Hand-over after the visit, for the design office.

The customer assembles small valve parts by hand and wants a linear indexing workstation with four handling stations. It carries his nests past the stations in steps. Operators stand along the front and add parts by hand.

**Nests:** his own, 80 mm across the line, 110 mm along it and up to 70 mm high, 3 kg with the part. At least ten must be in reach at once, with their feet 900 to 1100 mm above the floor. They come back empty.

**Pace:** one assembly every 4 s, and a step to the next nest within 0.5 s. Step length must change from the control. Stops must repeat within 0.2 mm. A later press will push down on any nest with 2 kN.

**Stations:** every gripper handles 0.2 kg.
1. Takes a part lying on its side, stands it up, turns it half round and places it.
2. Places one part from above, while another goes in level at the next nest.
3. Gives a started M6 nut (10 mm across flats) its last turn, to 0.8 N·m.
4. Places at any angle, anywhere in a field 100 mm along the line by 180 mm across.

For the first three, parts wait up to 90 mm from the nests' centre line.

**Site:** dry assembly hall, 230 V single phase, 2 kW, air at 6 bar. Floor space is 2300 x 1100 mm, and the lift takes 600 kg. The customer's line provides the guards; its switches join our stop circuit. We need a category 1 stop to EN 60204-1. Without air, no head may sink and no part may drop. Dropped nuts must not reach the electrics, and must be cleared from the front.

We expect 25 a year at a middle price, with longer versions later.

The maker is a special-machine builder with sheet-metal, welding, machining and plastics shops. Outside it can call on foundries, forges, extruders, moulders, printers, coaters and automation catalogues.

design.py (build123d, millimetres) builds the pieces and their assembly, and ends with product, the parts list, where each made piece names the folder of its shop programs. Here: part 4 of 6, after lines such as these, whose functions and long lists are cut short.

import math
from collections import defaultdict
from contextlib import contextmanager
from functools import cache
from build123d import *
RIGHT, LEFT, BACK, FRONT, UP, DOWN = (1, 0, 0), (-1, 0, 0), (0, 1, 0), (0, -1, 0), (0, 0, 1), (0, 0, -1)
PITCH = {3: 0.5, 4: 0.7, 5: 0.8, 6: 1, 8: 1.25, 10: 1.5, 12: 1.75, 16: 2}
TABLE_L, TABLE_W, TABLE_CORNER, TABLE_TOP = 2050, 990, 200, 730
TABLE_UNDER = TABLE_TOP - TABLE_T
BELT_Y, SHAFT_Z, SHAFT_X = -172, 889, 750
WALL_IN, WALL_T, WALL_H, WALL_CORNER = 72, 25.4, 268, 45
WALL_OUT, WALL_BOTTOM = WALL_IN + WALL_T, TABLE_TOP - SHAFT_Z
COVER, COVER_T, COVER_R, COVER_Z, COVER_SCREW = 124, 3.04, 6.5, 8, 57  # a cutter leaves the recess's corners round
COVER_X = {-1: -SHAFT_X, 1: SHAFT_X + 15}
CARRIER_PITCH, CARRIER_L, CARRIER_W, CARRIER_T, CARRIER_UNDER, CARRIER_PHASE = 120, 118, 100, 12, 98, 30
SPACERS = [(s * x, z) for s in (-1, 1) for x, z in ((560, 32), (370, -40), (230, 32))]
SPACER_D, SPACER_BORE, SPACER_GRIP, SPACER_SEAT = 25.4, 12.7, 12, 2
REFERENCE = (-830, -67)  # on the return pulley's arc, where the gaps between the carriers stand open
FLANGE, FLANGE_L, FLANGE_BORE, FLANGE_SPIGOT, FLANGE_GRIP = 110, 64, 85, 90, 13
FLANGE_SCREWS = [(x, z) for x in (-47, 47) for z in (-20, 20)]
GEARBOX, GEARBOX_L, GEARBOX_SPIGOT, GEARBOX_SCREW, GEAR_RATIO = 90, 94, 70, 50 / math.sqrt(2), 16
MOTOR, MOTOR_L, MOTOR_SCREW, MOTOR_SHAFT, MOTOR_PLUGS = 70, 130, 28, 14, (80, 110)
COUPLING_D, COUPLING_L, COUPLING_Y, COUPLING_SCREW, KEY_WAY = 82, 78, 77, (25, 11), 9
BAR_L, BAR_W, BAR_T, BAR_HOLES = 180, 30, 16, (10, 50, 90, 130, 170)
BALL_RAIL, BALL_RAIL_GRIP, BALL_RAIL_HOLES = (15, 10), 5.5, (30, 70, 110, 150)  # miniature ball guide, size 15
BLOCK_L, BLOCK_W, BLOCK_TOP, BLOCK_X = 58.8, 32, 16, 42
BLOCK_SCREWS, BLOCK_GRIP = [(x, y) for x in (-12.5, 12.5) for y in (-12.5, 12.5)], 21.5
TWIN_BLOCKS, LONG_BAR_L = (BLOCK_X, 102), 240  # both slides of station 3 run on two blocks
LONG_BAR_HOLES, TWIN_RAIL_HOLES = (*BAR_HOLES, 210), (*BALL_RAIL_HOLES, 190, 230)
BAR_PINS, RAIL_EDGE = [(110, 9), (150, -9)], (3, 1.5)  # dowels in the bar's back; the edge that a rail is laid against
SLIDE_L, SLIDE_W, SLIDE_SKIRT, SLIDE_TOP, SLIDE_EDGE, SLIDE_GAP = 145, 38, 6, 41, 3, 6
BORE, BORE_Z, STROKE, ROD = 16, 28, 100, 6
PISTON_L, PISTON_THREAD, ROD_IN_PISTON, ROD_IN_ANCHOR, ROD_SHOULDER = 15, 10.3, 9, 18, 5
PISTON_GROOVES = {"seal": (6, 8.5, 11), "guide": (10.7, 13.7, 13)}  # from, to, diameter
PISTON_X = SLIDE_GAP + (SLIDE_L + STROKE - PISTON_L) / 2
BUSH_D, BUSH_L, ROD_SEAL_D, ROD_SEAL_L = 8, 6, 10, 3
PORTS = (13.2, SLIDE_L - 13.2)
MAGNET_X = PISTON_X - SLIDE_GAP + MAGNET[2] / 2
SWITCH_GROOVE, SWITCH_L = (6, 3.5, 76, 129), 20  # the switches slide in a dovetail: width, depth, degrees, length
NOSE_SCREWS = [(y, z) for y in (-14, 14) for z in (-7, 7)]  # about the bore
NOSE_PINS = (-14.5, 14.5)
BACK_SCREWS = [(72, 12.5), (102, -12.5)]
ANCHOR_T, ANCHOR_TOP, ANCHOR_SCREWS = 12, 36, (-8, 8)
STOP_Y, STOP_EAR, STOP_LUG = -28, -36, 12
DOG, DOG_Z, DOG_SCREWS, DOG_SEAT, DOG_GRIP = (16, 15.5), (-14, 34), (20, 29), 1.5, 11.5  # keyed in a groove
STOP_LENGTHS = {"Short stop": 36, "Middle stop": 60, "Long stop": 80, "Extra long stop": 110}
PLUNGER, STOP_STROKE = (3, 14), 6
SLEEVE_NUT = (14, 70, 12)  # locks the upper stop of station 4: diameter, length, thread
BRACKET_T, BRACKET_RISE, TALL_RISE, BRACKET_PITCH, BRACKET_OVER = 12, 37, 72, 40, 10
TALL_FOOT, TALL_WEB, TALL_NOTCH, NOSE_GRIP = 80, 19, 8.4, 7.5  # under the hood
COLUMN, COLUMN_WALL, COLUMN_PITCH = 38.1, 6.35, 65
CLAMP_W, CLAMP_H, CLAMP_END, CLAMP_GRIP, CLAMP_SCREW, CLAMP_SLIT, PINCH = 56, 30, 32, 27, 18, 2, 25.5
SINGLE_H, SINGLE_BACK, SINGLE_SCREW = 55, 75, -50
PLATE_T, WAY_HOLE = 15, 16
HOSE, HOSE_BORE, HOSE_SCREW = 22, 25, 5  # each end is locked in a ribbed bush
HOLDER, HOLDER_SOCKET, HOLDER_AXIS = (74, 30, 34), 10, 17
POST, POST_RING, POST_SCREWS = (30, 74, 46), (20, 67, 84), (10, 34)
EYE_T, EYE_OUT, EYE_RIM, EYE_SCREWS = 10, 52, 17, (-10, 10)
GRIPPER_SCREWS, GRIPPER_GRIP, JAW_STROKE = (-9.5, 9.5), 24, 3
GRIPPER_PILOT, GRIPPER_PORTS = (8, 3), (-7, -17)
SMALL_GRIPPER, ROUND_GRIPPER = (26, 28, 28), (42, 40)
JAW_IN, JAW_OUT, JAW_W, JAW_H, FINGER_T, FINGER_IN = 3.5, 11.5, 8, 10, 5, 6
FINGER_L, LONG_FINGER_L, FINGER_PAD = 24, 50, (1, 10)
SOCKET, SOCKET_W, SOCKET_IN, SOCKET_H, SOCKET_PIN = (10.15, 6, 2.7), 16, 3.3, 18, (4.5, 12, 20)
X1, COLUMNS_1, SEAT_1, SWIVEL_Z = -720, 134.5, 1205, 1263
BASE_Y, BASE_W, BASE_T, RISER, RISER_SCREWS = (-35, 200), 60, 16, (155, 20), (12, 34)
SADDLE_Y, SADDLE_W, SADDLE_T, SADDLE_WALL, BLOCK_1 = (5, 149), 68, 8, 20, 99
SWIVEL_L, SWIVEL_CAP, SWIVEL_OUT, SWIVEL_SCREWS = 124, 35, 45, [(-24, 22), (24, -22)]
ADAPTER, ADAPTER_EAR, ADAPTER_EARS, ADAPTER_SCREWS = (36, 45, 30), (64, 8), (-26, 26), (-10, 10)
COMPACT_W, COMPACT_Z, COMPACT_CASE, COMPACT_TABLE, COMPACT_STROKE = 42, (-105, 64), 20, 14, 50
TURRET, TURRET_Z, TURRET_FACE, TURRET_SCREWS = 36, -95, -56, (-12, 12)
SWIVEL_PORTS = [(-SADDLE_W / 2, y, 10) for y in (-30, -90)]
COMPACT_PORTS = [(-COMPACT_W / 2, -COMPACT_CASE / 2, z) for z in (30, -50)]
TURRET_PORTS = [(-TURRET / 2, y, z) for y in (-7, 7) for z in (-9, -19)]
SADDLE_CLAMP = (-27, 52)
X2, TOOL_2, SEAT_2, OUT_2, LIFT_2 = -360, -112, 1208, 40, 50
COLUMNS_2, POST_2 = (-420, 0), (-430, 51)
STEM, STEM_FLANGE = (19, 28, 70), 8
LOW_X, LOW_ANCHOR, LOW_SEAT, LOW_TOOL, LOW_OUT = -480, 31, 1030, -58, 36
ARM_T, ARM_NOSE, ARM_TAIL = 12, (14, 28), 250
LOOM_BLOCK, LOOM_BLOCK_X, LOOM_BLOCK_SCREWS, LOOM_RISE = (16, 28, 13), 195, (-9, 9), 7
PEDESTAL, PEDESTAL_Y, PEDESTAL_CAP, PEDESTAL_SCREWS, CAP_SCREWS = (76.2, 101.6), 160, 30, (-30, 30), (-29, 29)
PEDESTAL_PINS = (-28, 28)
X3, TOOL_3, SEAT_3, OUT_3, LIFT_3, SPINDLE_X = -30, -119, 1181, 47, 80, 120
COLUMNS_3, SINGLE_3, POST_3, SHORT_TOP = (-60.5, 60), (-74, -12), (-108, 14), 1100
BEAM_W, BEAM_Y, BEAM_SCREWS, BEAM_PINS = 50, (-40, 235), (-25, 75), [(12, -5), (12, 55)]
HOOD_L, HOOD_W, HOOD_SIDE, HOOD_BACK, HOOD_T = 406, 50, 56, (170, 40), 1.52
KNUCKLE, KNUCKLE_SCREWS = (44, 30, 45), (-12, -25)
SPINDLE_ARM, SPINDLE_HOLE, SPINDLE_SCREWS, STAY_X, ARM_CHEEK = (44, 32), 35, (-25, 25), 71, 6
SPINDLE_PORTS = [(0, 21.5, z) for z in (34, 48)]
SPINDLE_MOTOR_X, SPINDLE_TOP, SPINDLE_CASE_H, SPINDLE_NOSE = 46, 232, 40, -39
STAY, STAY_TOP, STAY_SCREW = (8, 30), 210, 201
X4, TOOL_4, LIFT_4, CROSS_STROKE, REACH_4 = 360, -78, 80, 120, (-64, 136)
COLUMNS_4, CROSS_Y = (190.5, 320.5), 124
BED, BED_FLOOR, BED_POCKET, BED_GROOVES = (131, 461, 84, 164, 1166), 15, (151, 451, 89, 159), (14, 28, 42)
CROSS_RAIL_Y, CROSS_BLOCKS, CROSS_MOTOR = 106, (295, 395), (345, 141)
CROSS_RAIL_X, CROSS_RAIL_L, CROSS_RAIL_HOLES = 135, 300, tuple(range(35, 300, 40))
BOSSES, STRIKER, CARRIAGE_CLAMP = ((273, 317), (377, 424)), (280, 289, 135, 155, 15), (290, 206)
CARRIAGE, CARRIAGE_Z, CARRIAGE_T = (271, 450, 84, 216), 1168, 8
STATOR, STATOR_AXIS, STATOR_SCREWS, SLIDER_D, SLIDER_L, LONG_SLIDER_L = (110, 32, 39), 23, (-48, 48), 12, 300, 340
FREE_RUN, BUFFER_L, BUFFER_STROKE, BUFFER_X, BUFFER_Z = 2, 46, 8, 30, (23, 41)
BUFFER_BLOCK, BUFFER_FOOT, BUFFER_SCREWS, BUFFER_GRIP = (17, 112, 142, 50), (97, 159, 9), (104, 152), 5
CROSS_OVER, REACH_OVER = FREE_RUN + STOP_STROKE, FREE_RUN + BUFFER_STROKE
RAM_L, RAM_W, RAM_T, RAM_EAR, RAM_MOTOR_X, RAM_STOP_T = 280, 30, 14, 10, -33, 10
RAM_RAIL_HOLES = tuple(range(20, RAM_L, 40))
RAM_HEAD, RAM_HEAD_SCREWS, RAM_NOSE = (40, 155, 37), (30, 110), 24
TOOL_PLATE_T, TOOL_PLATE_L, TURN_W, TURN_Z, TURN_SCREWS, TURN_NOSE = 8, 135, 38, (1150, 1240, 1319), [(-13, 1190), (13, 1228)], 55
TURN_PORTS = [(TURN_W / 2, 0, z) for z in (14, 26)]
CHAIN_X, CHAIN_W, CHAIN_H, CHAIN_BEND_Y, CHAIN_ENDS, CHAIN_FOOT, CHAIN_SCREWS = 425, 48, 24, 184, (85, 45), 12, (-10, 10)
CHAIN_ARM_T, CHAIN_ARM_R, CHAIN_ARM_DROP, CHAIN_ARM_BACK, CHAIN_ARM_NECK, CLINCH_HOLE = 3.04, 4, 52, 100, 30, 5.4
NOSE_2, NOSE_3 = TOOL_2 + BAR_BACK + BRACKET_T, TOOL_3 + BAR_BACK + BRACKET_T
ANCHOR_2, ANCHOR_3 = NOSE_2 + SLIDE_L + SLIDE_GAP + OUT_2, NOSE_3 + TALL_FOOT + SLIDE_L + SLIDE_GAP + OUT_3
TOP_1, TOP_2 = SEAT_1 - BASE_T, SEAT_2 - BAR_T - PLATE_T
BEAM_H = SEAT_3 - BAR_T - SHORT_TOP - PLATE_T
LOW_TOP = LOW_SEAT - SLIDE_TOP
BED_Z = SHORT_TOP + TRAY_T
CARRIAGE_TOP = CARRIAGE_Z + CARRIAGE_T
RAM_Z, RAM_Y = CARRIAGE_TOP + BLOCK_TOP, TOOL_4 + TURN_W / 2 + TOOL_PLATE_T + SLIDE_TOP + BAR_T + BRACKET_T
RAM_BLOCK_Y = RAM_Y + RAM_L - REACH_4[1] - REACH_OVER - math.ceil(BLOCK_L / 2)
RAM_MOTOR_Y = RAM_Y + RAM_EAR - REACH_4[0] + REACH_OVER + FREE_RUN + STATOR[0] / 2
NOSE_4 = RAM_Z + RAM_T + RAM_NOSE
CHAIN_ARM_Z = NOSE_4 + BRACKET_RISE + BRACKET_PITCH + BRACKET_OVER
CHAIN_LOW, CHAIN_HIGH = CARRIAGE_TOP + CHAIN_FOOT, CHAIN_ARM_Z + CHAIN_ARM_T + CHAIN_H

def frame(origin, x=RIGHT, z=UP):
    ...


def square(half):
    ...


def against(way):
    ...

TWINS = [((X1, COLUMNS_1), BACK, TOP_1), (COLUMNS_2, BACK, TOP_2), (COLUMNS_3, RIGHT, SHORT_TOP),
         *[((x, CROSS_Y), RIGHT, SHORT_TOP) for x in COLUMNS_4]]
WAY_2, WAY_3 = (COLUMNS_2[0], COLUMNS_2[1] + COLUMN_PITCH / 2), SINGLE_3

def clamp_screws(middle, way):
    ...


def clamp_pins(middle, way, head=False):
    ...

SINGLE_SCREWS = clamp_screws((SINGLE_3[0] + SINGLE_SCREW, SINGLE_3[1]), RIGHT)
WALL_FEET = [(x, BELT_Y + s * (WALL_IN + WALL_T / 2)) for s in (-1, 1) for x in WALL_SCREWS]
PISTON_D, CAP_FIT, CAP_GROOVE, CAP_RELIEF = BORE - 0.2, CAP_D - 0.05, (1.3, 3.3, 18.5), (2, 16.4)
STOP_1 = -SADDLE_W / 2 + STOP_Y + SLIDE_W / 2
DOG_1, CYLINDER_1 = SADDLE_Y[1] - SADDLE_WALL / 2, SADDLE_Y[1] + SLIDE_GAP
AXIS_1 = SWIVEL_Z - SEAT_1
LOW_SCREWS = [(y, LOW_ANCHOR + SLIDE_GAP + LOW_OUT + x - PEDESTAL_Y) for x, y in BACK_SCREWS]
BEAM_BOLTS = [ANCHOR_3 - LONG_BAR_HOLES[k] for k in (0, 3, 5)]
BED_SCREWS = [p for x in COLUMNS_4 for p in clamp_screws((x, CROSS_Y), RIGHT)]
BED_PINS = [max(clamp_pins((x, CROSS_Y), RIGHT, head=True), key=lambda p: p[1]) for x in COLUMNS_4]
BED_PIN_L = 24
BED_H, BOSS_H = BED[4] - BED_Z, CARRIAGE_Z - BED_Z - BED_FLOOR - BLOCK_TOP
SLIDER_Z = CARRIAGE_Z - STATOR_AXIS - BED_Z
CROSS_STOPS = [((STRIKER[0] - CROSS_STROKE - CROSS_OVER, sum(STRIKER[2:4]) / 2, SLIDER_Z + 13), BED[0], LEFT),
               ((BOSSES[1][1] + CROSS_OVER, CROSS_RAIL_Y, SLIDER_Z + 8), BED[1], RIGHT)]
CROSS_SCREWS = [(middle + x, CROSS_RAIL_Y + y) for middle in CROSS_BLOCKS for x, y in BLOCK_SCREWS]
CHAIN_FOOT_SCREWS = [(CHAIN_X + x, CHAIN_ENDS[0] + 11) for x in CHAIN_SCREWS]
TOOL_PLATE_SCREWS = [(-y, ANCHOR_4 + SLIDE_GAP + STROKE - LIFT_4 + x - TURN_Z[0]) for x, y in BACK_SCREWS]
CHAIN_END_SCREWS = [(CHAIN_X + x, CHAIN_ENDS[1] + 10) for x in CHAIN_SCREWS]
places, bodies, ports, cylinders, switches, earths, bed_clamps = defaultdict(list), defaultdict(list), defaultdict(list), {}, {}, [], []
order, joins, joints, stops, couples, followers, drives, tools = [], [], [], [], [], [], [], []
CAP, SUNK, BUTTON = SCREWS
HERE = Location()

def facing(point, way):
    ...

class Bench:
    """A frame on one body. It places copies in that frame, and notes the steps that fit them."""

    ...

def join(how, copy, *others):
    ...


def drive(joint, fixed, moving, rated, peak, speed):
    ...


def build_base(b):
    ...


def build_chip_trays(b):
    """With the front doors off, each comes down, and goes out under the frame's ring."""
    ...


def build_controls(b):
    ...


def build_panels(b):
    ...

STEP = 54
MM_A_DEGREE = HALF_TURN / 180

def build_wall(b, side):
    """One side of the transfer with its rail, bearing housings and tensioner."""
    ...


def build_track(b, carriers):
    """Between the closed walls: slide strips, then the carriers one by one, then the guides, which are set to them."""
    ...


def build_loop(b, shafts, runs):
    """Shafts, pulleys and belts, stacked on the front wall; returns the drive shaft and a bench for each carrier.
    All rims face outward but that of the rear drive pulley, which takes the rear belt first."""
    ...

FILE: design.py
def build_transfer_drive(b, shaft):
    b = b.on(frame((SHAFT_X, 0, 0), z=BACK))
    slow, fast = b.on(body="transfer"), b.joint("rotor", "hinge", UP)
    coupling = slow.fit("Coupling", Pos(0, 0, COUPLING_Y), UP, 30)
    b.fit("Drive flange", Pos(0, 0, WALL_OUT), UP, COUPLING_L)
    b.screws(CAP, 6, 25, [(*p, WALL_OUT + FLANGE_GRIP) for p in FLANGE_SCREWS], DOWN)
    at = Pos(0, 0, WALL_OUT + FLANGE_L)
    _, output, sun = b.put(b.place("Gearbox", at) + slow.place("Gearbox output", at) + fast.place("Gearbox input", at), UP)
    for x, y in square(GEARBOX_SCREW):
        b.on(at).screws(CAP, 6, 25, [(x, y, 10)], DOWN, side=(math.copysign(1, x), 0, 0))
    at *= Pos(0, 0, GEARBOX_L)
    plugs = [at * frame((0, -MOTOR / 2, z), z=FRONT) for z in MOTOR_PLUGS]
    motor, rotor, *_ = b.put(b.place("Servo motor", at) + fast.place("Servo rotor", at) + b.place("Motor plug", *plugs), UP)
    b.on(at).screws(CAP, 5, 20, [(*p, 8) for p in square(MOTOR_SCREW)], DOWN)
    join("clamp", coupling, shaft, output)
    join("clamp", sun, rotor)
    couples.append({"follows": "rotor", "drive": "transfer", "ratio": GEAR_RATIO, "between": [sun, output], "unit": True})
    drive("transfer", motor, rotor, 36, 105, 720)


def build_transfer(b):
    b = b.on(Pos(0, BELT_Y, SHAFT_Z))
    shafts, runs = {-SHAFT_X: "return shaft", SHAFT_X: "transfer"}, {0: "upper run", 180: "return run"}
    b.joint("transfer", "hinge", BACK, (-STEP, STEP), (SHAFT_X, 0, 0))
    b.joint("return shaft", "hinge", BACK, None, (-SHAFT_X, 0, 0))
    for name, s in zip(runs.values(), (1, -1)):
        b.joint(name, "slide", (s, 0, 0), (-STEP * MM_A_DEGREE, STEP * MM_A_DEGREE), (0, 0, s * CARRIER_UNDER))
    with b.aside("transfer module", UP) as g:
        build_wall(g, -1)  # it lies flat on the bench until the rear side is on
        g.put(g.place("Spacer", *[facing((x, 0, z), BACK) for x, z in SPACERS]), BACK, 150)
        shaft, carriers = build_loop(g, shafts, runs)
        with g.aside("rear side", BACK, 80) as side:
            build_wall(side, 1)
        g.screws(CAP, 8, 170, [(x, WALL_IN + SPACER_GRIP, z) for x, z in SPACERS], FRONT)
        build_track(g, carriers)
        build_transfer_drive(g, shaft)
        for section, side in ((-1, -1), (1, -1), (-1, 1)):
            c = g.on(frame((COVER_X[section], side * WALL_OUT, COVER_Z), z=(0, side, 0)))
            c.fit("Shaft cover", HERE, UP, 10)
            c.screws(SUNK, 3, 10, [(*p, 0) for p in square(COVER_SCREW)], DOWN)
        x, z = REFERENCE
        g.fit("Reference switch", facing((x, CARRIER_W / 2 + 1.5, z), BACK), BACK)
        g.fit("Lock nut", facing((x, WALL_OUT, z), BACK), BACK, 20)
    b.on(b.at.inverse()).screws(CAP, 10, 50, [(*p, TABLE_UNDER) for p in WALL_FEET], UP, 100, FRONT)


# ---------------------------------------------------------------- slides, stands and grippers
def build_cylinder(name, case, piston, housing, out, limits, nose=False):
    """case and piston are benches in the slide's frame on the two bodies; out is how far the housing stands from the anchor. nose: something is fitted to its end."""
    case = cylinders[name] = case.on(Pos(SLIDE_GAP + out, 0))
    tube, switches[name] = case.fit(housing), [MAGNET_X - limit for limit in limits]

    def cap(kind, at, travel):
        with case.on(at).aside(f"{name} {kind.lower()}", DOWN, travel) as g:
            copy = g.fit(kind)
            g.fit("Cap seal", Pos(0, 0, sum(CAP_GROOVE[:2]) / 2), in_place="opened")
            if kind == "Rod cap":
                join("press", copy, g.fit("Rod bush", Pos(0, 0, ROD_SEAL_L), DOWN, 10), g.fit("Rod seal", HERE, DOWN, 10))

    cap("End cap", facing((SLIDE_L, 0, BORE_Z), LEFT), 15)
    with piston.on(facing((0, 0, BORE_Z), RIGHT)).aside(f"{name} piston", DOWN, SLIDE_L - out) as g:
        disc = g.fit("Piston", Pos(0, 0, PISTON_X))
        join("glue", disc, g.fit("Magnet ring", Pos(0, 0, PISTON_X), DOWN, 10))
        for ring, groove in (("Piston seal", "seal"), ("Guide ring", "guide")):
            g.fit(ring, Pos(0, 0, PISTON_X + PISTON_GROOVES[groove][0]), in_place="opened")
        g.fit("Piston rod", HERE, DOWN, 15)
    cap("Rod cap", facing((0, 0, BORE_Z), RIGHT), out + 40)
    piston.fit("Thin nut M5", facing((0, 0, BORE_Z), RIGHT), LEFT, ROD_IN_ANCHOR + 4)
    case.fittings(name, "Holding valve" if name.startswith("lift") else "Air fitting", [(x, -SLIDE_W / 2, BORE_Z) for x in PORTS], FRONT)
    join("clamp", tube, *[case.fit("End switch", Pos(x, 0), LEFT, x + SWITCH_L) for x in switches[name]])
    drive(name, tube, disc, 100, 120, 400)  # at 6 bar it pulls with 104 N and pushes with 121
    if nose:
        case.dowels(tube, 3, [(SLIDE_L, y, BORE_Z) for y in NOSE_PINS], RIGHT)


def fit_dog(b):
    b = b.on(Pos(0, DOG_SEAT))
    dog = b.fit("Stop dog", HERE, FRONT, 10)
    b.screws(CAP, 4, 16, [(0, -DOG_GRIP, z) for z in DOG_SCREWS], BACK)
    return dog


def fit_absorber(b, name, plunger, nut, face, lug, way, stroke, joint, striker, pressed=False):
    """A shock absorber whose stop face is at face, in the lug whose far side is at lug, with its lock nut. Its own spring keeps the plunger out."""
    reach, at = (Vector(lug) - Vector(face)).length, b.on(facing(face, way))
    number = 1 + sum(other["name"].startswith(f"{joint} plunger") for other in joints)
    moving = at.joint(f"{joint} plunger {number}", "slide", UP, (-stroke, 0) if pressed else (0, stroke))
    case, tip = at.put(at.place(name) + moving.place(plunger, Pos(0, 0, 0 if pressed else -stroke)), UP, reach + stroke + 1)
    b.fit(nut, facing(lug, way), way, STOP_LENGTHS.get(name, BUFFER_L) - reach + 1)
    followers.append({"joint": moving.body, "between": [tip, striker], "toward": -1})
    return case


def fit_stop(b, face, lug, way, joint, striker, pressed=False, spare=6):
    """The shortest stop screw that reaches through its lug."""
    reach = (Vector(lug) - Vector(face)).length
    name = next(name for name, length in STOP_LENGTHS.items() if length >= reach + spare)
    return fit_absorber(b, name, f"{name} plunger", "Sleeve nut" if spare > SLEEVE_NUT[1] else "Lock nut", face, lug, way, STOP_STROKE, joint, striker, pressed)


def fit_rail(b, name, screws):
    b.fit(name, HERE, UP, 15)
    b.screws(CAP, 3, 12, [(x, 0, BALL_RAIL_GRIP) for x in screws], DOWN)

def build_slide(b, name, out, limits, bar_moves=False, spare=6, twin=False, nose=True):
    """A pneumatic slide on its ball guide, with two blocks if twin; returns the bench on the body that it moves."""
    span = [limit - out for limit in limits]
    moving = b.joint(name, "slide", LEFT if bar_moves else RIGHT, span, (SLIDE_GAP + out + BLOCK_X, 0, BALL_RAIL[1]))
    bar, case = (moving, b) if bar_moves else (b, moving)
    blocks = [SLIDE_GAP + out + x for x in TWIN_BLOCKS[:1 + twin]]
    bar.dowels(bar.fit("Long slide bar" if twin else "Slide bar"), 5, [(*p, -BAR_T) for p in BAR_PINS], DOWN)
    fit_rail(bar, *(("Twin block rail", TWIN_RAIL_HOLES) if twin else ("Guide rail", BALL_RAIL_HOLES)))
    for centre in blocks[::-1]:
        case.fit("Guide block", Pos(centre, 0), LEFT, centre + BLOCK_L)
    with case.aside(f"{name} cylinder", UP, 20) as g:
        build_cylinder(name, g, g.on(body=bar.body), "Twin block housing" if twin else "Slide housing", out, limits, nose)
    case.screws(CAP, 3, 25, [(centre + x, y, BLOCK_TOP + BLOCK_GRIP) for centre in blocks for x, y in BLOCK_SCREWS], DOWN)
    dog = fit_dog(case.on(Pos(blocks[0], -SLIDE_W / 2)))
    bar.fit("Anchor", HERE, LEFT, 20)
    bar.screws(CAP, 4, 16, [(-7.5, y, -BAR_T / 2) for y in ANCHOR_SCREWS], RIGHT)
    bar.fit("Nut M5", facing((-ANCHOR_T, 0, BORE_Z), LEFT), LEFT, 8)
    for end, limit, lug, s in zip(span, limits, (-ANCHOR_T, BAR_L), (-1, 1)):
        face = SLIDE_GAP + BLOCK_X + limit + s * DOG[0] / 2
        stop = fit_stop(bar, (face, STOP_Y, -BAR_T / 2), (lug, STOP_Y, -BAR_T / 2), (s, 0, 0), name, dog, end == 0, spare if s > 0 else 6)
        stops.append({"joint": name, "at": end, "between": [dog, stop]})
    return moving


def build_stand(b, clamp, middle, way, top, columns):
    """Columns between a foot clamp and a head clamp."""
    name = {TOP_1: "Long column", TOP_2: "Middle column", SHORT_TOP: "Short column"}[top]
    height, screws = (CLAMP_H, 0) if clamp == "Twin clamp" else (SINGLE_H, SINGLE_SCREW)
    foot, head = b.on(frame((*middle, TABLE_TOP), against(way) if clamp == "Twin clamp" else way)), b.on(frame((*middle, top), way, DOWN))
    pinch = [(x + math.copysign(PINCH, x), -12, height / 2) for x in columns]
    with foot.aside(f"{clamp.lower()} {len(places[clamp]) + 1}", UP) as g:
        lower = g.fit(clamp)
        if clamp == "Twin clamp":
            g.dowels(lower, 5, [(*p, 0) for p in clamp_pins((0, 0), RIGHT)], DOWN)
    foot.screws(CAP, 8, 40, [(screws, s * CLAMP_SCREW, CLAMP_GRIP) for s in (-1, 1)], DOWN)
    tubes = foot.put(foot.place(name, *[Pos(x, 0) for x in columns]), UP, height + 5)
    foot.screws(CAP, 6, 25, pinch, BACK, 16, UP)
    upper = head.fit(clamp, HERE, DOWN, height + 5)
    head.screws(CAP, 6, 25, pinch, BACK)
    if middle[0] in COLUMNS_4:
        bed_clamps.append(upper)
    elif clamp == "Twin clamp":
        b.dowels(upper, 5, [(*p, top) for p in clamp_pins(middle, way, head=True)], UP)
    join("clamp", lower, *tubes)
    join("clamp", upper, *tubes)


def screw_to_stand(b, points, top, side, length=40):
    b.screws(CAP, 8, length, [(*p, top - CLAMP_GRIP) for p in points], UP, 30, side)


def place_jaws(b, name, jaw):
    """The two jaws of a gripper, on its face; a pinion in the gripper makes them close together."""
    sides = [b.joint(name, "slide", LEFT, (0, JAW_STROKE)), b.on(Rot(0, 0, 180)).joint(f"{name} far jaw", "slide", LEFT, (0, JAW_STROKE))]
    jaws = [side.place(jaw)[0] for side in sides]
    couples.append({"follows": f"{name} far jaw", "drive": name, "ratio": 1, "between": jaws[::-1], "unit": True})
    return sides, jaws


def fit_fingers(name, case, sides, jaws, kind="Finger"):
    for side in sides:
        with side.aside(f"{side.body} finger", RIGHT, 25) as g:
            copy = g.fit(kind)
            if kind == "Finger":
                join("glue", copy, g.fit("Finger pad", HERE, LEFT, 5))
            else:
                y, z, length = SOCKET_PIN
                join("press", copy, g.fit(f"Dowel 3x{length}", facing((SOCKET_IN + 8, y, z - LONG_FINGER_L), LEFT), LEFT, 10))
        side.screws(CAP, 3, 12, [(JAW_OUT + FINGER_T, 0, -JAW_H / 2)], LEFT)
    drive(name, case, jaws[0], 40, 45, 60)
    tools.append({"on": copy, "at": side.point(FINGER_IN, 0, 2 - (FINGER_L if kind == "Finger" else LONG_FINGER_L)), "payload_kg": 0.2})


def build_gripper(b, name, kind, finger_kind="Finger"):
    round_one = kind in ("Spindle gripper", "Round gripper")
    sides, jaws = place_jaws(b.on(Pos(0, 0, -(ROUND_GRIPPER if round_one else SMALL_GRIPPER)[-1])), name, "Round jaw" if round_one else "Small jaw")
    case = b.put(b.place(kind) + jaws, DOWN, 10)[0]
    b.screws(CAP, 3, 30, [(0, y, -GRIPPER_GRIP) for y in GRIPPER_SCREWS], UP, 17, RIGHT if round_one else None)
    if not round_one:
        b.fittings(name, "Small fitting", [(-SMALL_GRIPPER[0] / 2, 0, z) for z in GRIPPER_PORTS], LEFT)
    fit_fingers(name, case, sides, jaws, finger_kind)


def build_lift(b, name, bracket, limits, upward=False):
    """b stands on the back of the bracket's plate, in line with the reach's bore. Returns benches in the lift's frame: on its bar, and on its housing."""
    rise, foot = (TALL_RISE, TALL_FOOT) if bracket == "Tall bracket" else (BRACKET_RISE, 0)
    b.fit(bracket, HERE, FRONT, 10 + foot)
    b.screws(CAP, 4, 16, [(x, foot - NOSE_GRIP, z) for x, z in NOSE_SCREWS], BACK, foot)
    s = 1 if upward else -1
    lift = b.on(frame((0, -BRACKET_T - BAR_T, rise - s * BAR_HOLES[3]), (0, 0, s), FRONT))
    with lift.aside(f"{name} unit", UP, 10) as g:
        build_slide(g, name, limits[not upward], limits, spare=SLEEVE_NUT[1] + 10 if upward else 6, twin=bool(foot), nose=not upward)
    b.screws(CAP, 5, 20, [(0, 0, rise), (0, 0, rise + BRACKET_PITCH)], FRONT)
    return lift, lift.on(body=name)


def grip_hose(b, axis, mouth, way):
    """The hose's bush comes from mouth; a set screw from way bears on it."""
    b.fit("Hose bush", facing(Vector(axis) - Vector(mouth) * EYE_T / 2, mouth), mouth, EYE_T + 2)
    b.fit("Hose screw", facing(Vector(axis) + Vector(way) * (HOSE_BORE / 2 - 0.03 + 4), way), way, 7)


def fit_holder(b):
    b.fit("Hose holder", HERE, DOWN, 10)
    b.screws(CAP, 5, 12, [(x, 0, -BAR_T - 4) for x in BAR_HOLES[:2]], UP)
    grip_hose(b, (HOSE_SCREW - ANCHOR_T, 0, -BAR_T - HOLDER_AXIS), LEFT, DOWN)


def fit_post(b):
    b.fit("Hose post", HERE, UP, 10)
    b.screws(CAP, 5, 20, [(0, y, 12) for y in POST_SCREWS], DOWN)
    grip_hose(b, (0, POST[1] - HOSE_SCREW, POST_RING[1]), BACK, UP)


def fit_eye(b):
    b.fit("Hose eye", HERE, UP, 10)
    b.screws(CAP, 4, 16, [(x, 0, EYE_T) for x in EYE_SCREWS], DOWN)
    grip_hose(b, (-EYE_OUT, 0, EYE_T / 2), UP, LEFT)


# ---------------------------------------------------------------- the four stations
FLANGE_1 = SADDLE_Y[1] - SADDLE_WALL - SWIVEL_L - SWIVEL_CAP


def build_station_1(b):
    with b.on(Pos(X1, 0, SEAT_1)).aside("station 1", UP, 20) as g:
        saddle = g.joint("reach 1", "slide", FRONT, (0, STROKE), (0, BLOCK_1, BALL_RAIL[1]))
        g.fit("Reach base")
        fit_rail(g.on(frame((0, BASE_Y[0], 0), BACK)), "Guide rail", BALL_RAIL_HOLES)
        saddle.fit("Guide block", frame((0, BLOCK_1, 0), BACK), FRONT, BAR_L)
        saddle.fit("Saddle", HERE, UP, 10)
        saddle.screws(CAP, 3, 8, [(x, BLOCK_1 + y, BLOCK_TOP + 4.5) for x, y in BLOCK_SCREWS], DOWN)
        saddle.cable_clamp((SADDLE_CLAMP[0], SADDLE_Y[1], SADDLE_CLAMP[1]), LEFT, BACK)
        dog = fit_dog(saddle.on(frame((-SADDLE_W / 2, DOG_1, 0), FRONT)))
        for end, lug, s in ((0, BASE_Y[1], 1), (STROKE, BASE_Y[0], -1)):
            stop = fit_stop(g, (STOP_1, DOG_1 - end + s * DOG[0] / 2, -BASE_T / 2), (STOP_1, lug, -BASE_T / 2), (0, s, 0), "reach 1", dog, end == 0)
            stops.append({"joint": "reach 1", "at": end, "between": [dog, stop]})
        with g.on(frame((0, SADDLE_Y[1], AXIS_1 + BORE_Z), BACK, DOWN)).aside("reach 1 cylinder", RIGHT, 50) as c:
            build_cylinder("reach 1", c, c.on(body="reach 1"), "Reach cylinder", 0, (0, STROKE))
        g.screws(CAP, 6, 25, [(0, CYLINDER_1 + y, RISER[1] - 13) for y in RISER_SCREWS], UP)
        saddle.fit("Nut M5", facing((0, SADDLE_Y[1] - ANCHOR_T, AXIS_1), FRONT), FRONT, 10)
        rear = Pos(0, SADDLE_Y[1] - SADDLE_WALL, AXIS_1)
        swivel = saddle.on(Pos(0, FLANGE_1, AXIS_1)).joint("swivel 1", "hinge", BACK, (0, 90))
        case, *_, flange = saddle.put([saddle.place(f"Swivel {name}", rear)[0] for name in ("case", "cap", "switches")] + swivel.place("Swivel flange"), FRONT)
        saddle.on(rear).screws(CAP, 5, 20, [(x, 12, z) for x, z in SWIVEL_SCREWS], FRONT)
        saddle.on(rear).fittings("swivel 1", "Holding valve", SWIVEL_PORTS, LEFT)
        drive("swivel 1", case, flange, 3, 3.5, 300)
    screw_to_stand(b, clamp_screws((X1, COLUMNS_1), BACK), TOP_1, LEFT)
    adapter = Bench(swivel.at * Pos(0, -SWIVEL_OUT), "swivel 1")
    with adapter.aside("head 1", FRONT, 20) as g:
        g.fit("Swivel adapter")
        slide = g.on(Pos(0, -ADAPTER[1]))
        table = slide.joint("lift 1", "slide", DOWN, (0, COMPACT_STROKE), (0, -COMPACT_CASE, 0))
        case, _, moving = slide.put(slide.place("Compact slide") + slide.place("Compact slide stops") + table.place("Compact table"), FRONT, 20)
        slide.screws(CAP, 5, 20, [(x, 12, 0) for x in ADAPTER_SCREWS], FRONT)
        drive("lift 1", case, moving, 100, 120, 300)
    adapter.screws(CAP, 5, 16, [(x, -ADAPTER_EAR[1], 0) for x in ADAPTER_EARS], BACK)
    Bench(slide.at, "swivel 1").fittings("lift 1", "Holding valve", COMPACT_PORTS, LEFT)
    turret = Bench(table.at * Pos(0, -COMPACT_CASE - COMPACT_TABLE - TURRET / 2, TURRET_Z), "lift 1")
    turn = turret.joint("turn 1", "hinge", UP, (0, 180), (0, 0, TURRET_FACE))
    sides, jaws = place_jaws(turn.on(Pos(0, 0, TURRET_FACE)), "grip 1", "Turret jaw")
    case, _, _, rotor, *_ = turret.put([turret.place(name)[0] for name in ("Turret", "Turret cap", "Turret stops")] + turn.place("Turret rotor") + jaws, FRONT)
    turret.screws(CAP, 4, 45, [(x, -TURRET / 2, 0) for x in TURRET_SCREWS], BACK)
    turret.fittings("turn 1", "Small fitting", TURRET_PORTS, LEFT)
    drive("turn 1", case, rotor, 0.5, 0.6, 600)
    fit_fingers("grip 1", rotor, sides, jaws)


def build_station_2(b):
    join("press", "Middle column-2", b.fit("Tube plug", Pos(COLUMNS_2[0], COLUMNS_2[1] - COLUMN_PITCH / 2, TOP_2), UP, 15))
    with b.aside("station 2", UP, 20) as g:
        build_slide(g.on(frame((X2, ANCHOR_2, SEAT_2), FRONT)), "reach 2", OUT_2, (0, STROKE))
        join("press", g.fit("Head plate", Pos(0, 0, TOP_2), DOWN, 10), g.fit("Grommet", Pos(*WAY_2, TOP_2 + PLATE_T), UP, 15))
        g.screws(CAP, 5, 16, [(X2, ANCHOR_2 - x, TOP_2 + PLATE_T - 8) for x in BAR_HOLES[1:4:2]], UP)
        fit_post(g.on(Pos(*POST_2, TOP_2 + PLATE_T)))
    screw_to_stand(b, clamp_screws(COLUMNS_2, BACK), TOP_2, LEFT)
    bar, housing = build_lift(b.on(Pos(X2, NOSE_2, SEAT_2 + BORE_Z), "reach 2"), "lift 2", "Lift bracket", (STROKE - LIFT_2, STROKE))
    fit_holder(bar)
    nose = housing.on(frame((SLIDE_GAP + STROKE + SLIDE_L, 0, BORE_Z), BACK, LEFT))
    nose.fit("Tool stem", HERE, DOWN, 10)
    nose.screws(CAP, 4, 16, [(x, y, -STEM_FLANGE) for x, y in NOSE_SCREWS], UP)
    build_gripper(nose.on(Pos(0, 0, -STEM[2])), "grip 2", "Small gripper")


def build_low_slide(b):
    with b.on(Pos(LOW_X, PEDESTAL_Y, TABLE_TOP)).aside("pedestal", UP, 10) as g:
        pedestal = g.fit("Pedestal")
        g.dowels(pedestal, 5, [(x, 0, 0) for x in PEDESTAL_PINS], DOWN)
        g.dowels(pedestal, 5, [(0, y, LOW_TOP - PEDESTAL_CAP - TABLE_TOP) for y in PEDESTAL_PINS], UP)
    b.screws(CAP, 8, 50, [(LOW_X, PEDESTAL_Y + y, TABLE_UNDER) for y in PEDESTAL_SCREWS], UP, 100, BACK)
    seat = Pos(LOW_X, PEDESTAL_Y, LOW_TOP - PEDESTAL_CAP)
    with b.aside("low slide unit", UP, 10) as g:
        bar = build_slide(g.on(frame((LOW_X, LOW_ANCHOR, LOW_SEAT), BACK, DOWN)), "feed", LOW_OUT, (0, STROKE), bar_moves=True, nose=False)
        g.fit("Pedestal cap", seat, DOWN, 10)
        g.on(seat).screws(CAP, 4, 16, [(*p, PEDESTAL_CAP - 7.5) for p in LOW_SCREWS], UP)
        with bar.aside("feed arm", DOWN, 20) as arm:
            arm.fit("Feed arm")
            arm.cable_clamp((ARM_TAIL - 10, 0, -BAR_T), RIGHT, UP)
            top = arm.on(frame((LOOM_BLOCK_X, 0, -BAR_T - ARM_T), z=DOWN))
            top.fit("Loom block", HERE, UP, 10)
            top.screws(CAP, 3, 12, [(0, y, 5) for y in LOOM_BLOCK_SCREWS], DOWN)
        bar.screws(CAP, 5, 20, [(x, 0, -BAR_T - ARM_T) for x in BAR_HOLES[::2]], UP)
        build_gripper(bar.on(frame((LOW_TOOL - LOW_ANCHOR, 0, ARM_NOSE[1] / 2 - BAR_T - ARM_T), UP, RIGHT)), "feed grip", "Feed gripper")
    b.on(seat).screws(CAP, 6, 25, [(x, 0, 13) for x in CAP_SCREWS], DOWN)


def build_station_3(b):
    with b.aside("station 3", UP, 20) as g:
        housing = build_slide(g.on(frame((X3, ANCHOR_3, SEAT_3), FRONT)), "reach 3", OUT_3, (0, STROKE), twin=True).on(Pos(SLIDE_GAP + OUT_3, 0))
        beam = g.on(Pos(X3, 0, SHORT_TOP + PLATE_T))
        beam.dowels(beam.fit("Beam", HERE, DOWN, 10), 5, [(*p, 0) for p in BEAM_PINS], DOWN)
        beam.screws(CAP, 5, 20, [(0, y, BEAM_H - 12) for y in BEAM_BOLTS], UP)
        join("press", g.fit("Stand plate", Pos(0, 0, SHORT_TOP), DOWN, 10), g.fit("Grommet", Pos(*WAY_3, SHORT_TOP + PLATE_T), UP, 15))
        beam.screws(CAP, 6, 20, [(0, y, -8) for y in BEAM_SCREWS], UP)
        fit_post(g.on(Pos(*POST_3, SHORT_TOP + PLATE_T)))
        housing.fit("Hood", HERE, UP, 70)
        housing.screws(BUTTON, 4, 10, [(*p, SLIDE_TOP + HOOD_T) for p in BACK_SCREWS], DOWN)
    screw_to_stand(b, clamp_screws(COLUMNS_3, RIGHT), SHORT_TOP, BACK)
    screw_to_stand(b, SINGLE_SCREWS, SHORT_TOP, (-1, 1, 0))
    nose = b.on(Pos(X3, NOSE_3, SEAT_3 + BORE_Z), "reach 3")
    bar, housing = build_lift(nose, "lift 3", "Tall bracket", (STROKE - LIFT_3, STROKE))
    fit_eye(nose.on(Pos(0, -BRACKET_T / 2, TALL_RISE + BRACKET_PITCH + BRACKET_OVER)))
    fit_holder(bar)
    nose = housing.on(frame((SLIDE_GAP + STROKE + SLIDE_L, 0, BORE_Z), BACK, LEFT))
    nose.fit("Knuckle", HERE, DOWN, 10)
    nose.screws(CAP, 4, 16, [(x, y, -NOSE_GRIP) for x, y in NOSE_SCREWS], UP, KNUCKLE[2], FRONT)
    arm = nose.on(Pos(SPINDLE_X - X3, 0))
    arm.fit("Spindle arm", HERE, RIGHT, 10)
    nose.screws(CAP, 5, 55, [(-KNUCKLE[0] / 2, 0, z) for z in KNUCKLE_SCREWS], RIGHT)
    spindle = arm.joint("spindle", "hinge", UP, (-360, 360))
    motor, *_, shaft = arm.put([arm.place(f"Spindle {name}")[0] for name in ("motor", "case", "head", "foot")] + spindle.place("Spindle shaft"), UP)
    arm.screws(CAP, 5, 20, [(x, 0, -12) for x in SPINDLE_SCREWS], UP, 21, FRONT)
    arm.fittings("grip 3", "Small fitting", SPINDLE_PORTS, BACK)
    drive("spindle", motor, shaft, 1, 3, 1800)
    stay = arm.on(Pos(STAY_X, 0))
    stay.fit("Spindle stay", HERE, RIGHT, 10)
    stay.screws(SUNK, 5, 16, [(STAY[0], 0, z) for z in (*KNUCKLE_SCREWS, STAY_SCREW)], LEFT)
    fit_eye(stay.on(frame((STAY[0] / 2, 0, STAY_TOP), FRONT)))
    build_gripper(spindle.on(Pos(0, 0, SPINDLE_NOSE)), "grip 3", "Spindle gripper", "Long finger")


def build_station_4(b):
    b.dowels(bed_clamps[0], 5, [(*p, SHORT_TOP) for p in BED_PINS], UP, BED_PIN_L, bed_clamps[1])  # they pass through the cable tray
    b.fit("Cable tray", Pos(0, 0, SHORT_TOP), UP, 20)
    bed = b.on(Pos(0, 0, BED_Z))
    bed.fit("Cross bed", HERE, UP, 10)
    screw_to_stand(b, BED_SCREWS, SHORT_TOP, BACK, 50)
    rail = bed.on(Pos(CROSS_RAIL_X, CROSS_RAIL_Y, BED_FLOOR))
    fit_rail(rail, "Cross guide rail", CROSS_RAIL_HOLES)
    cross = b.joint("cross 4", "slide", RIGHT, (-CROSS_STROKE, 0), (sum(CROSS_BLOCKS) / 2, CROSS_RAIL_Y, BED_Z + BED_FLOOR + BALL_RAIL[1]))
    for x in CROSS_BLOCKS[::-1]:
        cross.fit("Guide block", Pos(x, CROSS_RAIL_Y, BED_Z + BED_FLOOR), LEFT, x - BED[0] + BLOCK_L / 2 + 2)
    stator, slider = b.put(cross.place("Stator", frame((*CROSS_MOTOR, CARRIAGE_Z), z=DOWN))
                           + bed.place("Slider", Pos(BED_POCKET[0], CROSS_MOTOR[1], SLIDER_Z)), UP, 60)
    bed.screws(CAP, 5, 20, [(BED_POCKET[0] - 10, CROSS_MOTOR[1], SLIDER_Z)], RIGHT, 11, BACK)
    bed.screws(CAP, 5, 20, [(BED[1], CROSS_MOTOR[1], SLIDER_Z)], LEFT)
    drive("cross 4", stator, slider, 20, 67, 1000)
    reach = cross.joint("reach 4", "slide", FRONT, REACH_4, (X4, RAM_BLOCK_Y, RAM_Z - BALL_RAIL[1]))
    with cross.aside("cross carriage", UP, 40) as g:
        carriage = g.fit("Cross carriage", Pos(0, 0, CARRIAGE_Z))
        g.fit("Guide block", frame((X4, RAM_BLOCK_Y, RAM_Z), BACK, DOWN), UP, 10)
        g.screws(CAP, 3, 8, [(X4 + x, RAM_BLOCK_Y + y, CARRIAGE_TOP - 4.5) for x, y in BLOCK_SCREWS], UP)
        motor = g.put(g.place("Stator", frame((X4 + RAM_MOTOR_X, RAM_MOTOR_Y, CARRIAGE_TOP), BACK))
                      + reach.place("Long slider", frame((X4 + RAM_MOTOR_X, RAM_Y + RAM_EAR, CARRIAGE_TOP + STATOR_AXIS), BACK)), UP, 10)
        g.screws(SUNK, 5, 16, [(X4 + RAM_MOTOR_X, RAM_MOTOR_Y + y, CARRIAGE_Z) for y in STATOR_SCREWS], UP)
        g.cable_clamp((*CARRIAGE_CLAMP, CARRIAGE_TOP), BACK, UP)
    drive("reach 4", *motor, 20, 67, 1500)
    cross.screws(CAP, 3, 25, [(*p, CARRIAGE_Z - BOSS_H + BLOCK_GRIP) for p in CROSS_SCREWS], DOWN)
    cross.screws(SUNK, 5, 16, [(CROSS_MOTOR[0] + x, CROSS_MOTOR[1], CARRIAGE_TOP) for x in STATOR_SCREWS], DOWN)
    for face, end, way in CROSS_STOPS:
        fit_stop(bed, face, (end, *face[1:]), way, "cross 4", carriage)
    lug = cross.on(Pos(X4 + BUFFER_X, 0, CARRIAGE_TOP))
    lug.fit("Buffer block", HERE, UP, 10)
    lug.screws(CAP, 5, 12, [(0, y, BUFFER_GRIP) for y in BUFFER_SCREWS], DOWN)
    faces = (RAM_Y + RAM_EAR - REACH_4[0] + REACH_OVER, RAM_Y + RAM_L - REACH_4[1] - REACH_OVER)
    for face, end, z, way, striker in zip(faces, BUFFER_BLOCK[2:0:-1], BUFFER_Z, (BACK, FRONT), ("Ram-1", "Ram stop-1")):
        fit_absorber(lug, "Buffer", "Buffer plunger", "Lock nut M10", (0, face, z), (0, end, z), way, BUFFER_STROKE, "reach 4", striker)
    ram = reach.on(Pos(X4, RAM_Y, RAM_Z))
    with ram.aside("ram", FRONT, RAM_L) as g:
        g.fit("Ram")
        fit_rail(g.on(frame((0, 0, 0), BACK, DOWN)), "Long guide rail", RAM_RAIL_HOLES)
    ram.screws(CAP, 5, 20, [(RAM_MOTOR_X, 0, RAM_T / 2)], BACK)
    ram.fit("Ram stop", Pos(0, RAM_L), BACK, 10)
    ram.screws(CAP, 4, 20, [(x, RAM_L + RAM_STOP_T, RAM_T / 2) for x in ANCHOR_SCREWS], FRONT)
    ram.dowels(ram.fit("Ram head", Pos(0, 0, RAM_T), UP, 10), 3, [(x, 0, RAM_T + RAM_NOSE) for x in NOSE_PINS], FRONT)
    ram.screws(CAP, 5, 20, [(0, y, RAM_T + 12) for y in RAM_HEAD_SCREWS], DOWN)
    cross.fit("Chain foot", Pos(CHAIN_X, CROSS_RAIL_Y, CARRIAGE_TOP), UP, 10)
    cross.screws(CAP, 4, 16, [(*p, CARRIAGE_TOP + 7.5) for p in CHAIN_FOOT_SCREWS], DOWN)
    build_lift(reach.on(Pos(X4, RAM_Y, NOSE_4)), "lift 4", "Ram bracket", (STROKE - LIFT_4, STROKE), upward=True)
    with reach.on(Pos(0, 0, CHAIN_ARM_Z)).aside("chain arm", UP, 60) as g:
        join("press", g.fit("Chain arm"), *g.put(g.place("Clinch nut", *[facing((*p, 0), DOWN) for p in CHAIN_END_SCREWS]), DOWN, 5))
    reach.screws(BUTTON, 4, 10, [(X4 + x, RAM_Y - BRACKET_T / 2, CHAIN_ARM_Z + CHAIN_ARM_T) for x in EYE_SCREWS], DOWN)
    reach.fit("Energy chain", Pos(CHAIN_X, CHAIN_BEND_Y, (CHAIN_LOW + CHAIN_HIGH) / 2), BACK, 100)
    reach.screws(CAP, 4, 8, [(*p, CHAIN_ARM_Z + CHAIN_ARM_T + 3) for p in CHAIN_END_SCREWS], DOWN)
    head = b.on(Pos(X4, TOOL_4, TURN_Z[0]), "lift 4")
    plate = head.on(Pos(0, TURN_W / 2 + TOOL_PLATE_T))
    plate.fit("Tool plate", HERE, FRONT, 10)
    plate.screws(SUNK, 4, 16, [(x, -TOOL_PLATE_T, z) for x, z in TOOL_PLATE_SCREWS], BACK)
    turn = head.joint("turn 4", "hinge", UP, (-180, 180))
    motor, *_, shaft = head.put([head.place(f"Turning {name}")[0] for name in ("motor", "gear", "plugs")] + turn.place("Turning shaft"), FRONT, 20)
    head.screws(CAP, 4, 35, [(x, TURN_W / 2 - 28, z - TURN_Z[0]) for x, z in TURN_SCREWS], BACK)
    head.fittings("grip 4", "Small fitting", TURN_PORTS, RIGHT)
    drive("turn 4", motor, shaft, 0.5, 1.5, 600)
    build_gripper(turn.on(Pos(0, 0, -TURN_NOSE)), "grip 4", "Round gripper")


def build_machine():
    b = Bench()
    build_base(b)
    build_stand(b, "Single clamp", SINGLE_3, RIGHT, SHORT_TOP, [0])
    for middle, way, top in TWINS:
        build_stand(b, "Twin clamp", middle, way, top, (-COLUMN_PITCH / 2, COLUMN_PITCH / 2))
    for build in (build_transfer, build_station_1, build_station_2, build_low_slide, build_station_3, build_station_4, build_controls, build_chip_trays, build_panels):
        build(b)


# ================================================================ materials and bought units
ALUMINIUM, MILD_STEEL, SHEET_STEEL = "aluminium 6061-T6", "mild steel S235", "steel DC01"
RED, DARK_RED, GREY, DARK_GREY, SILVER = "#a8062e", "#7a0508", "#77766f", "#4a4a46", "#a5a29a"


def thread(d, start, way, length, male=False, pitch=None):
    return {"male": male, "d": d, "pitch": pitch or PITCH[d], "from": list(start), "to": [s + w * length for s, w in zip(start, way)]}


def threads(d, length, points, way):
    return [thread(d, p, way, length) for p in points]


def made(material, finish, *names, **more):
    return {name: {"folder": name.lower().replace(" ", "_"), "material": material, "finish": finish, **more} for name in names}


def unit(what, material, **parts):
    """The parts of one bought unit, each with (finish, grams) or (finish, grams, threads)."""
    return {name.replace("_", " "): {"bought": what, "material": material, **dict(zip(("finish", "grams", "threads"), part))} for name, part in parts.items()}
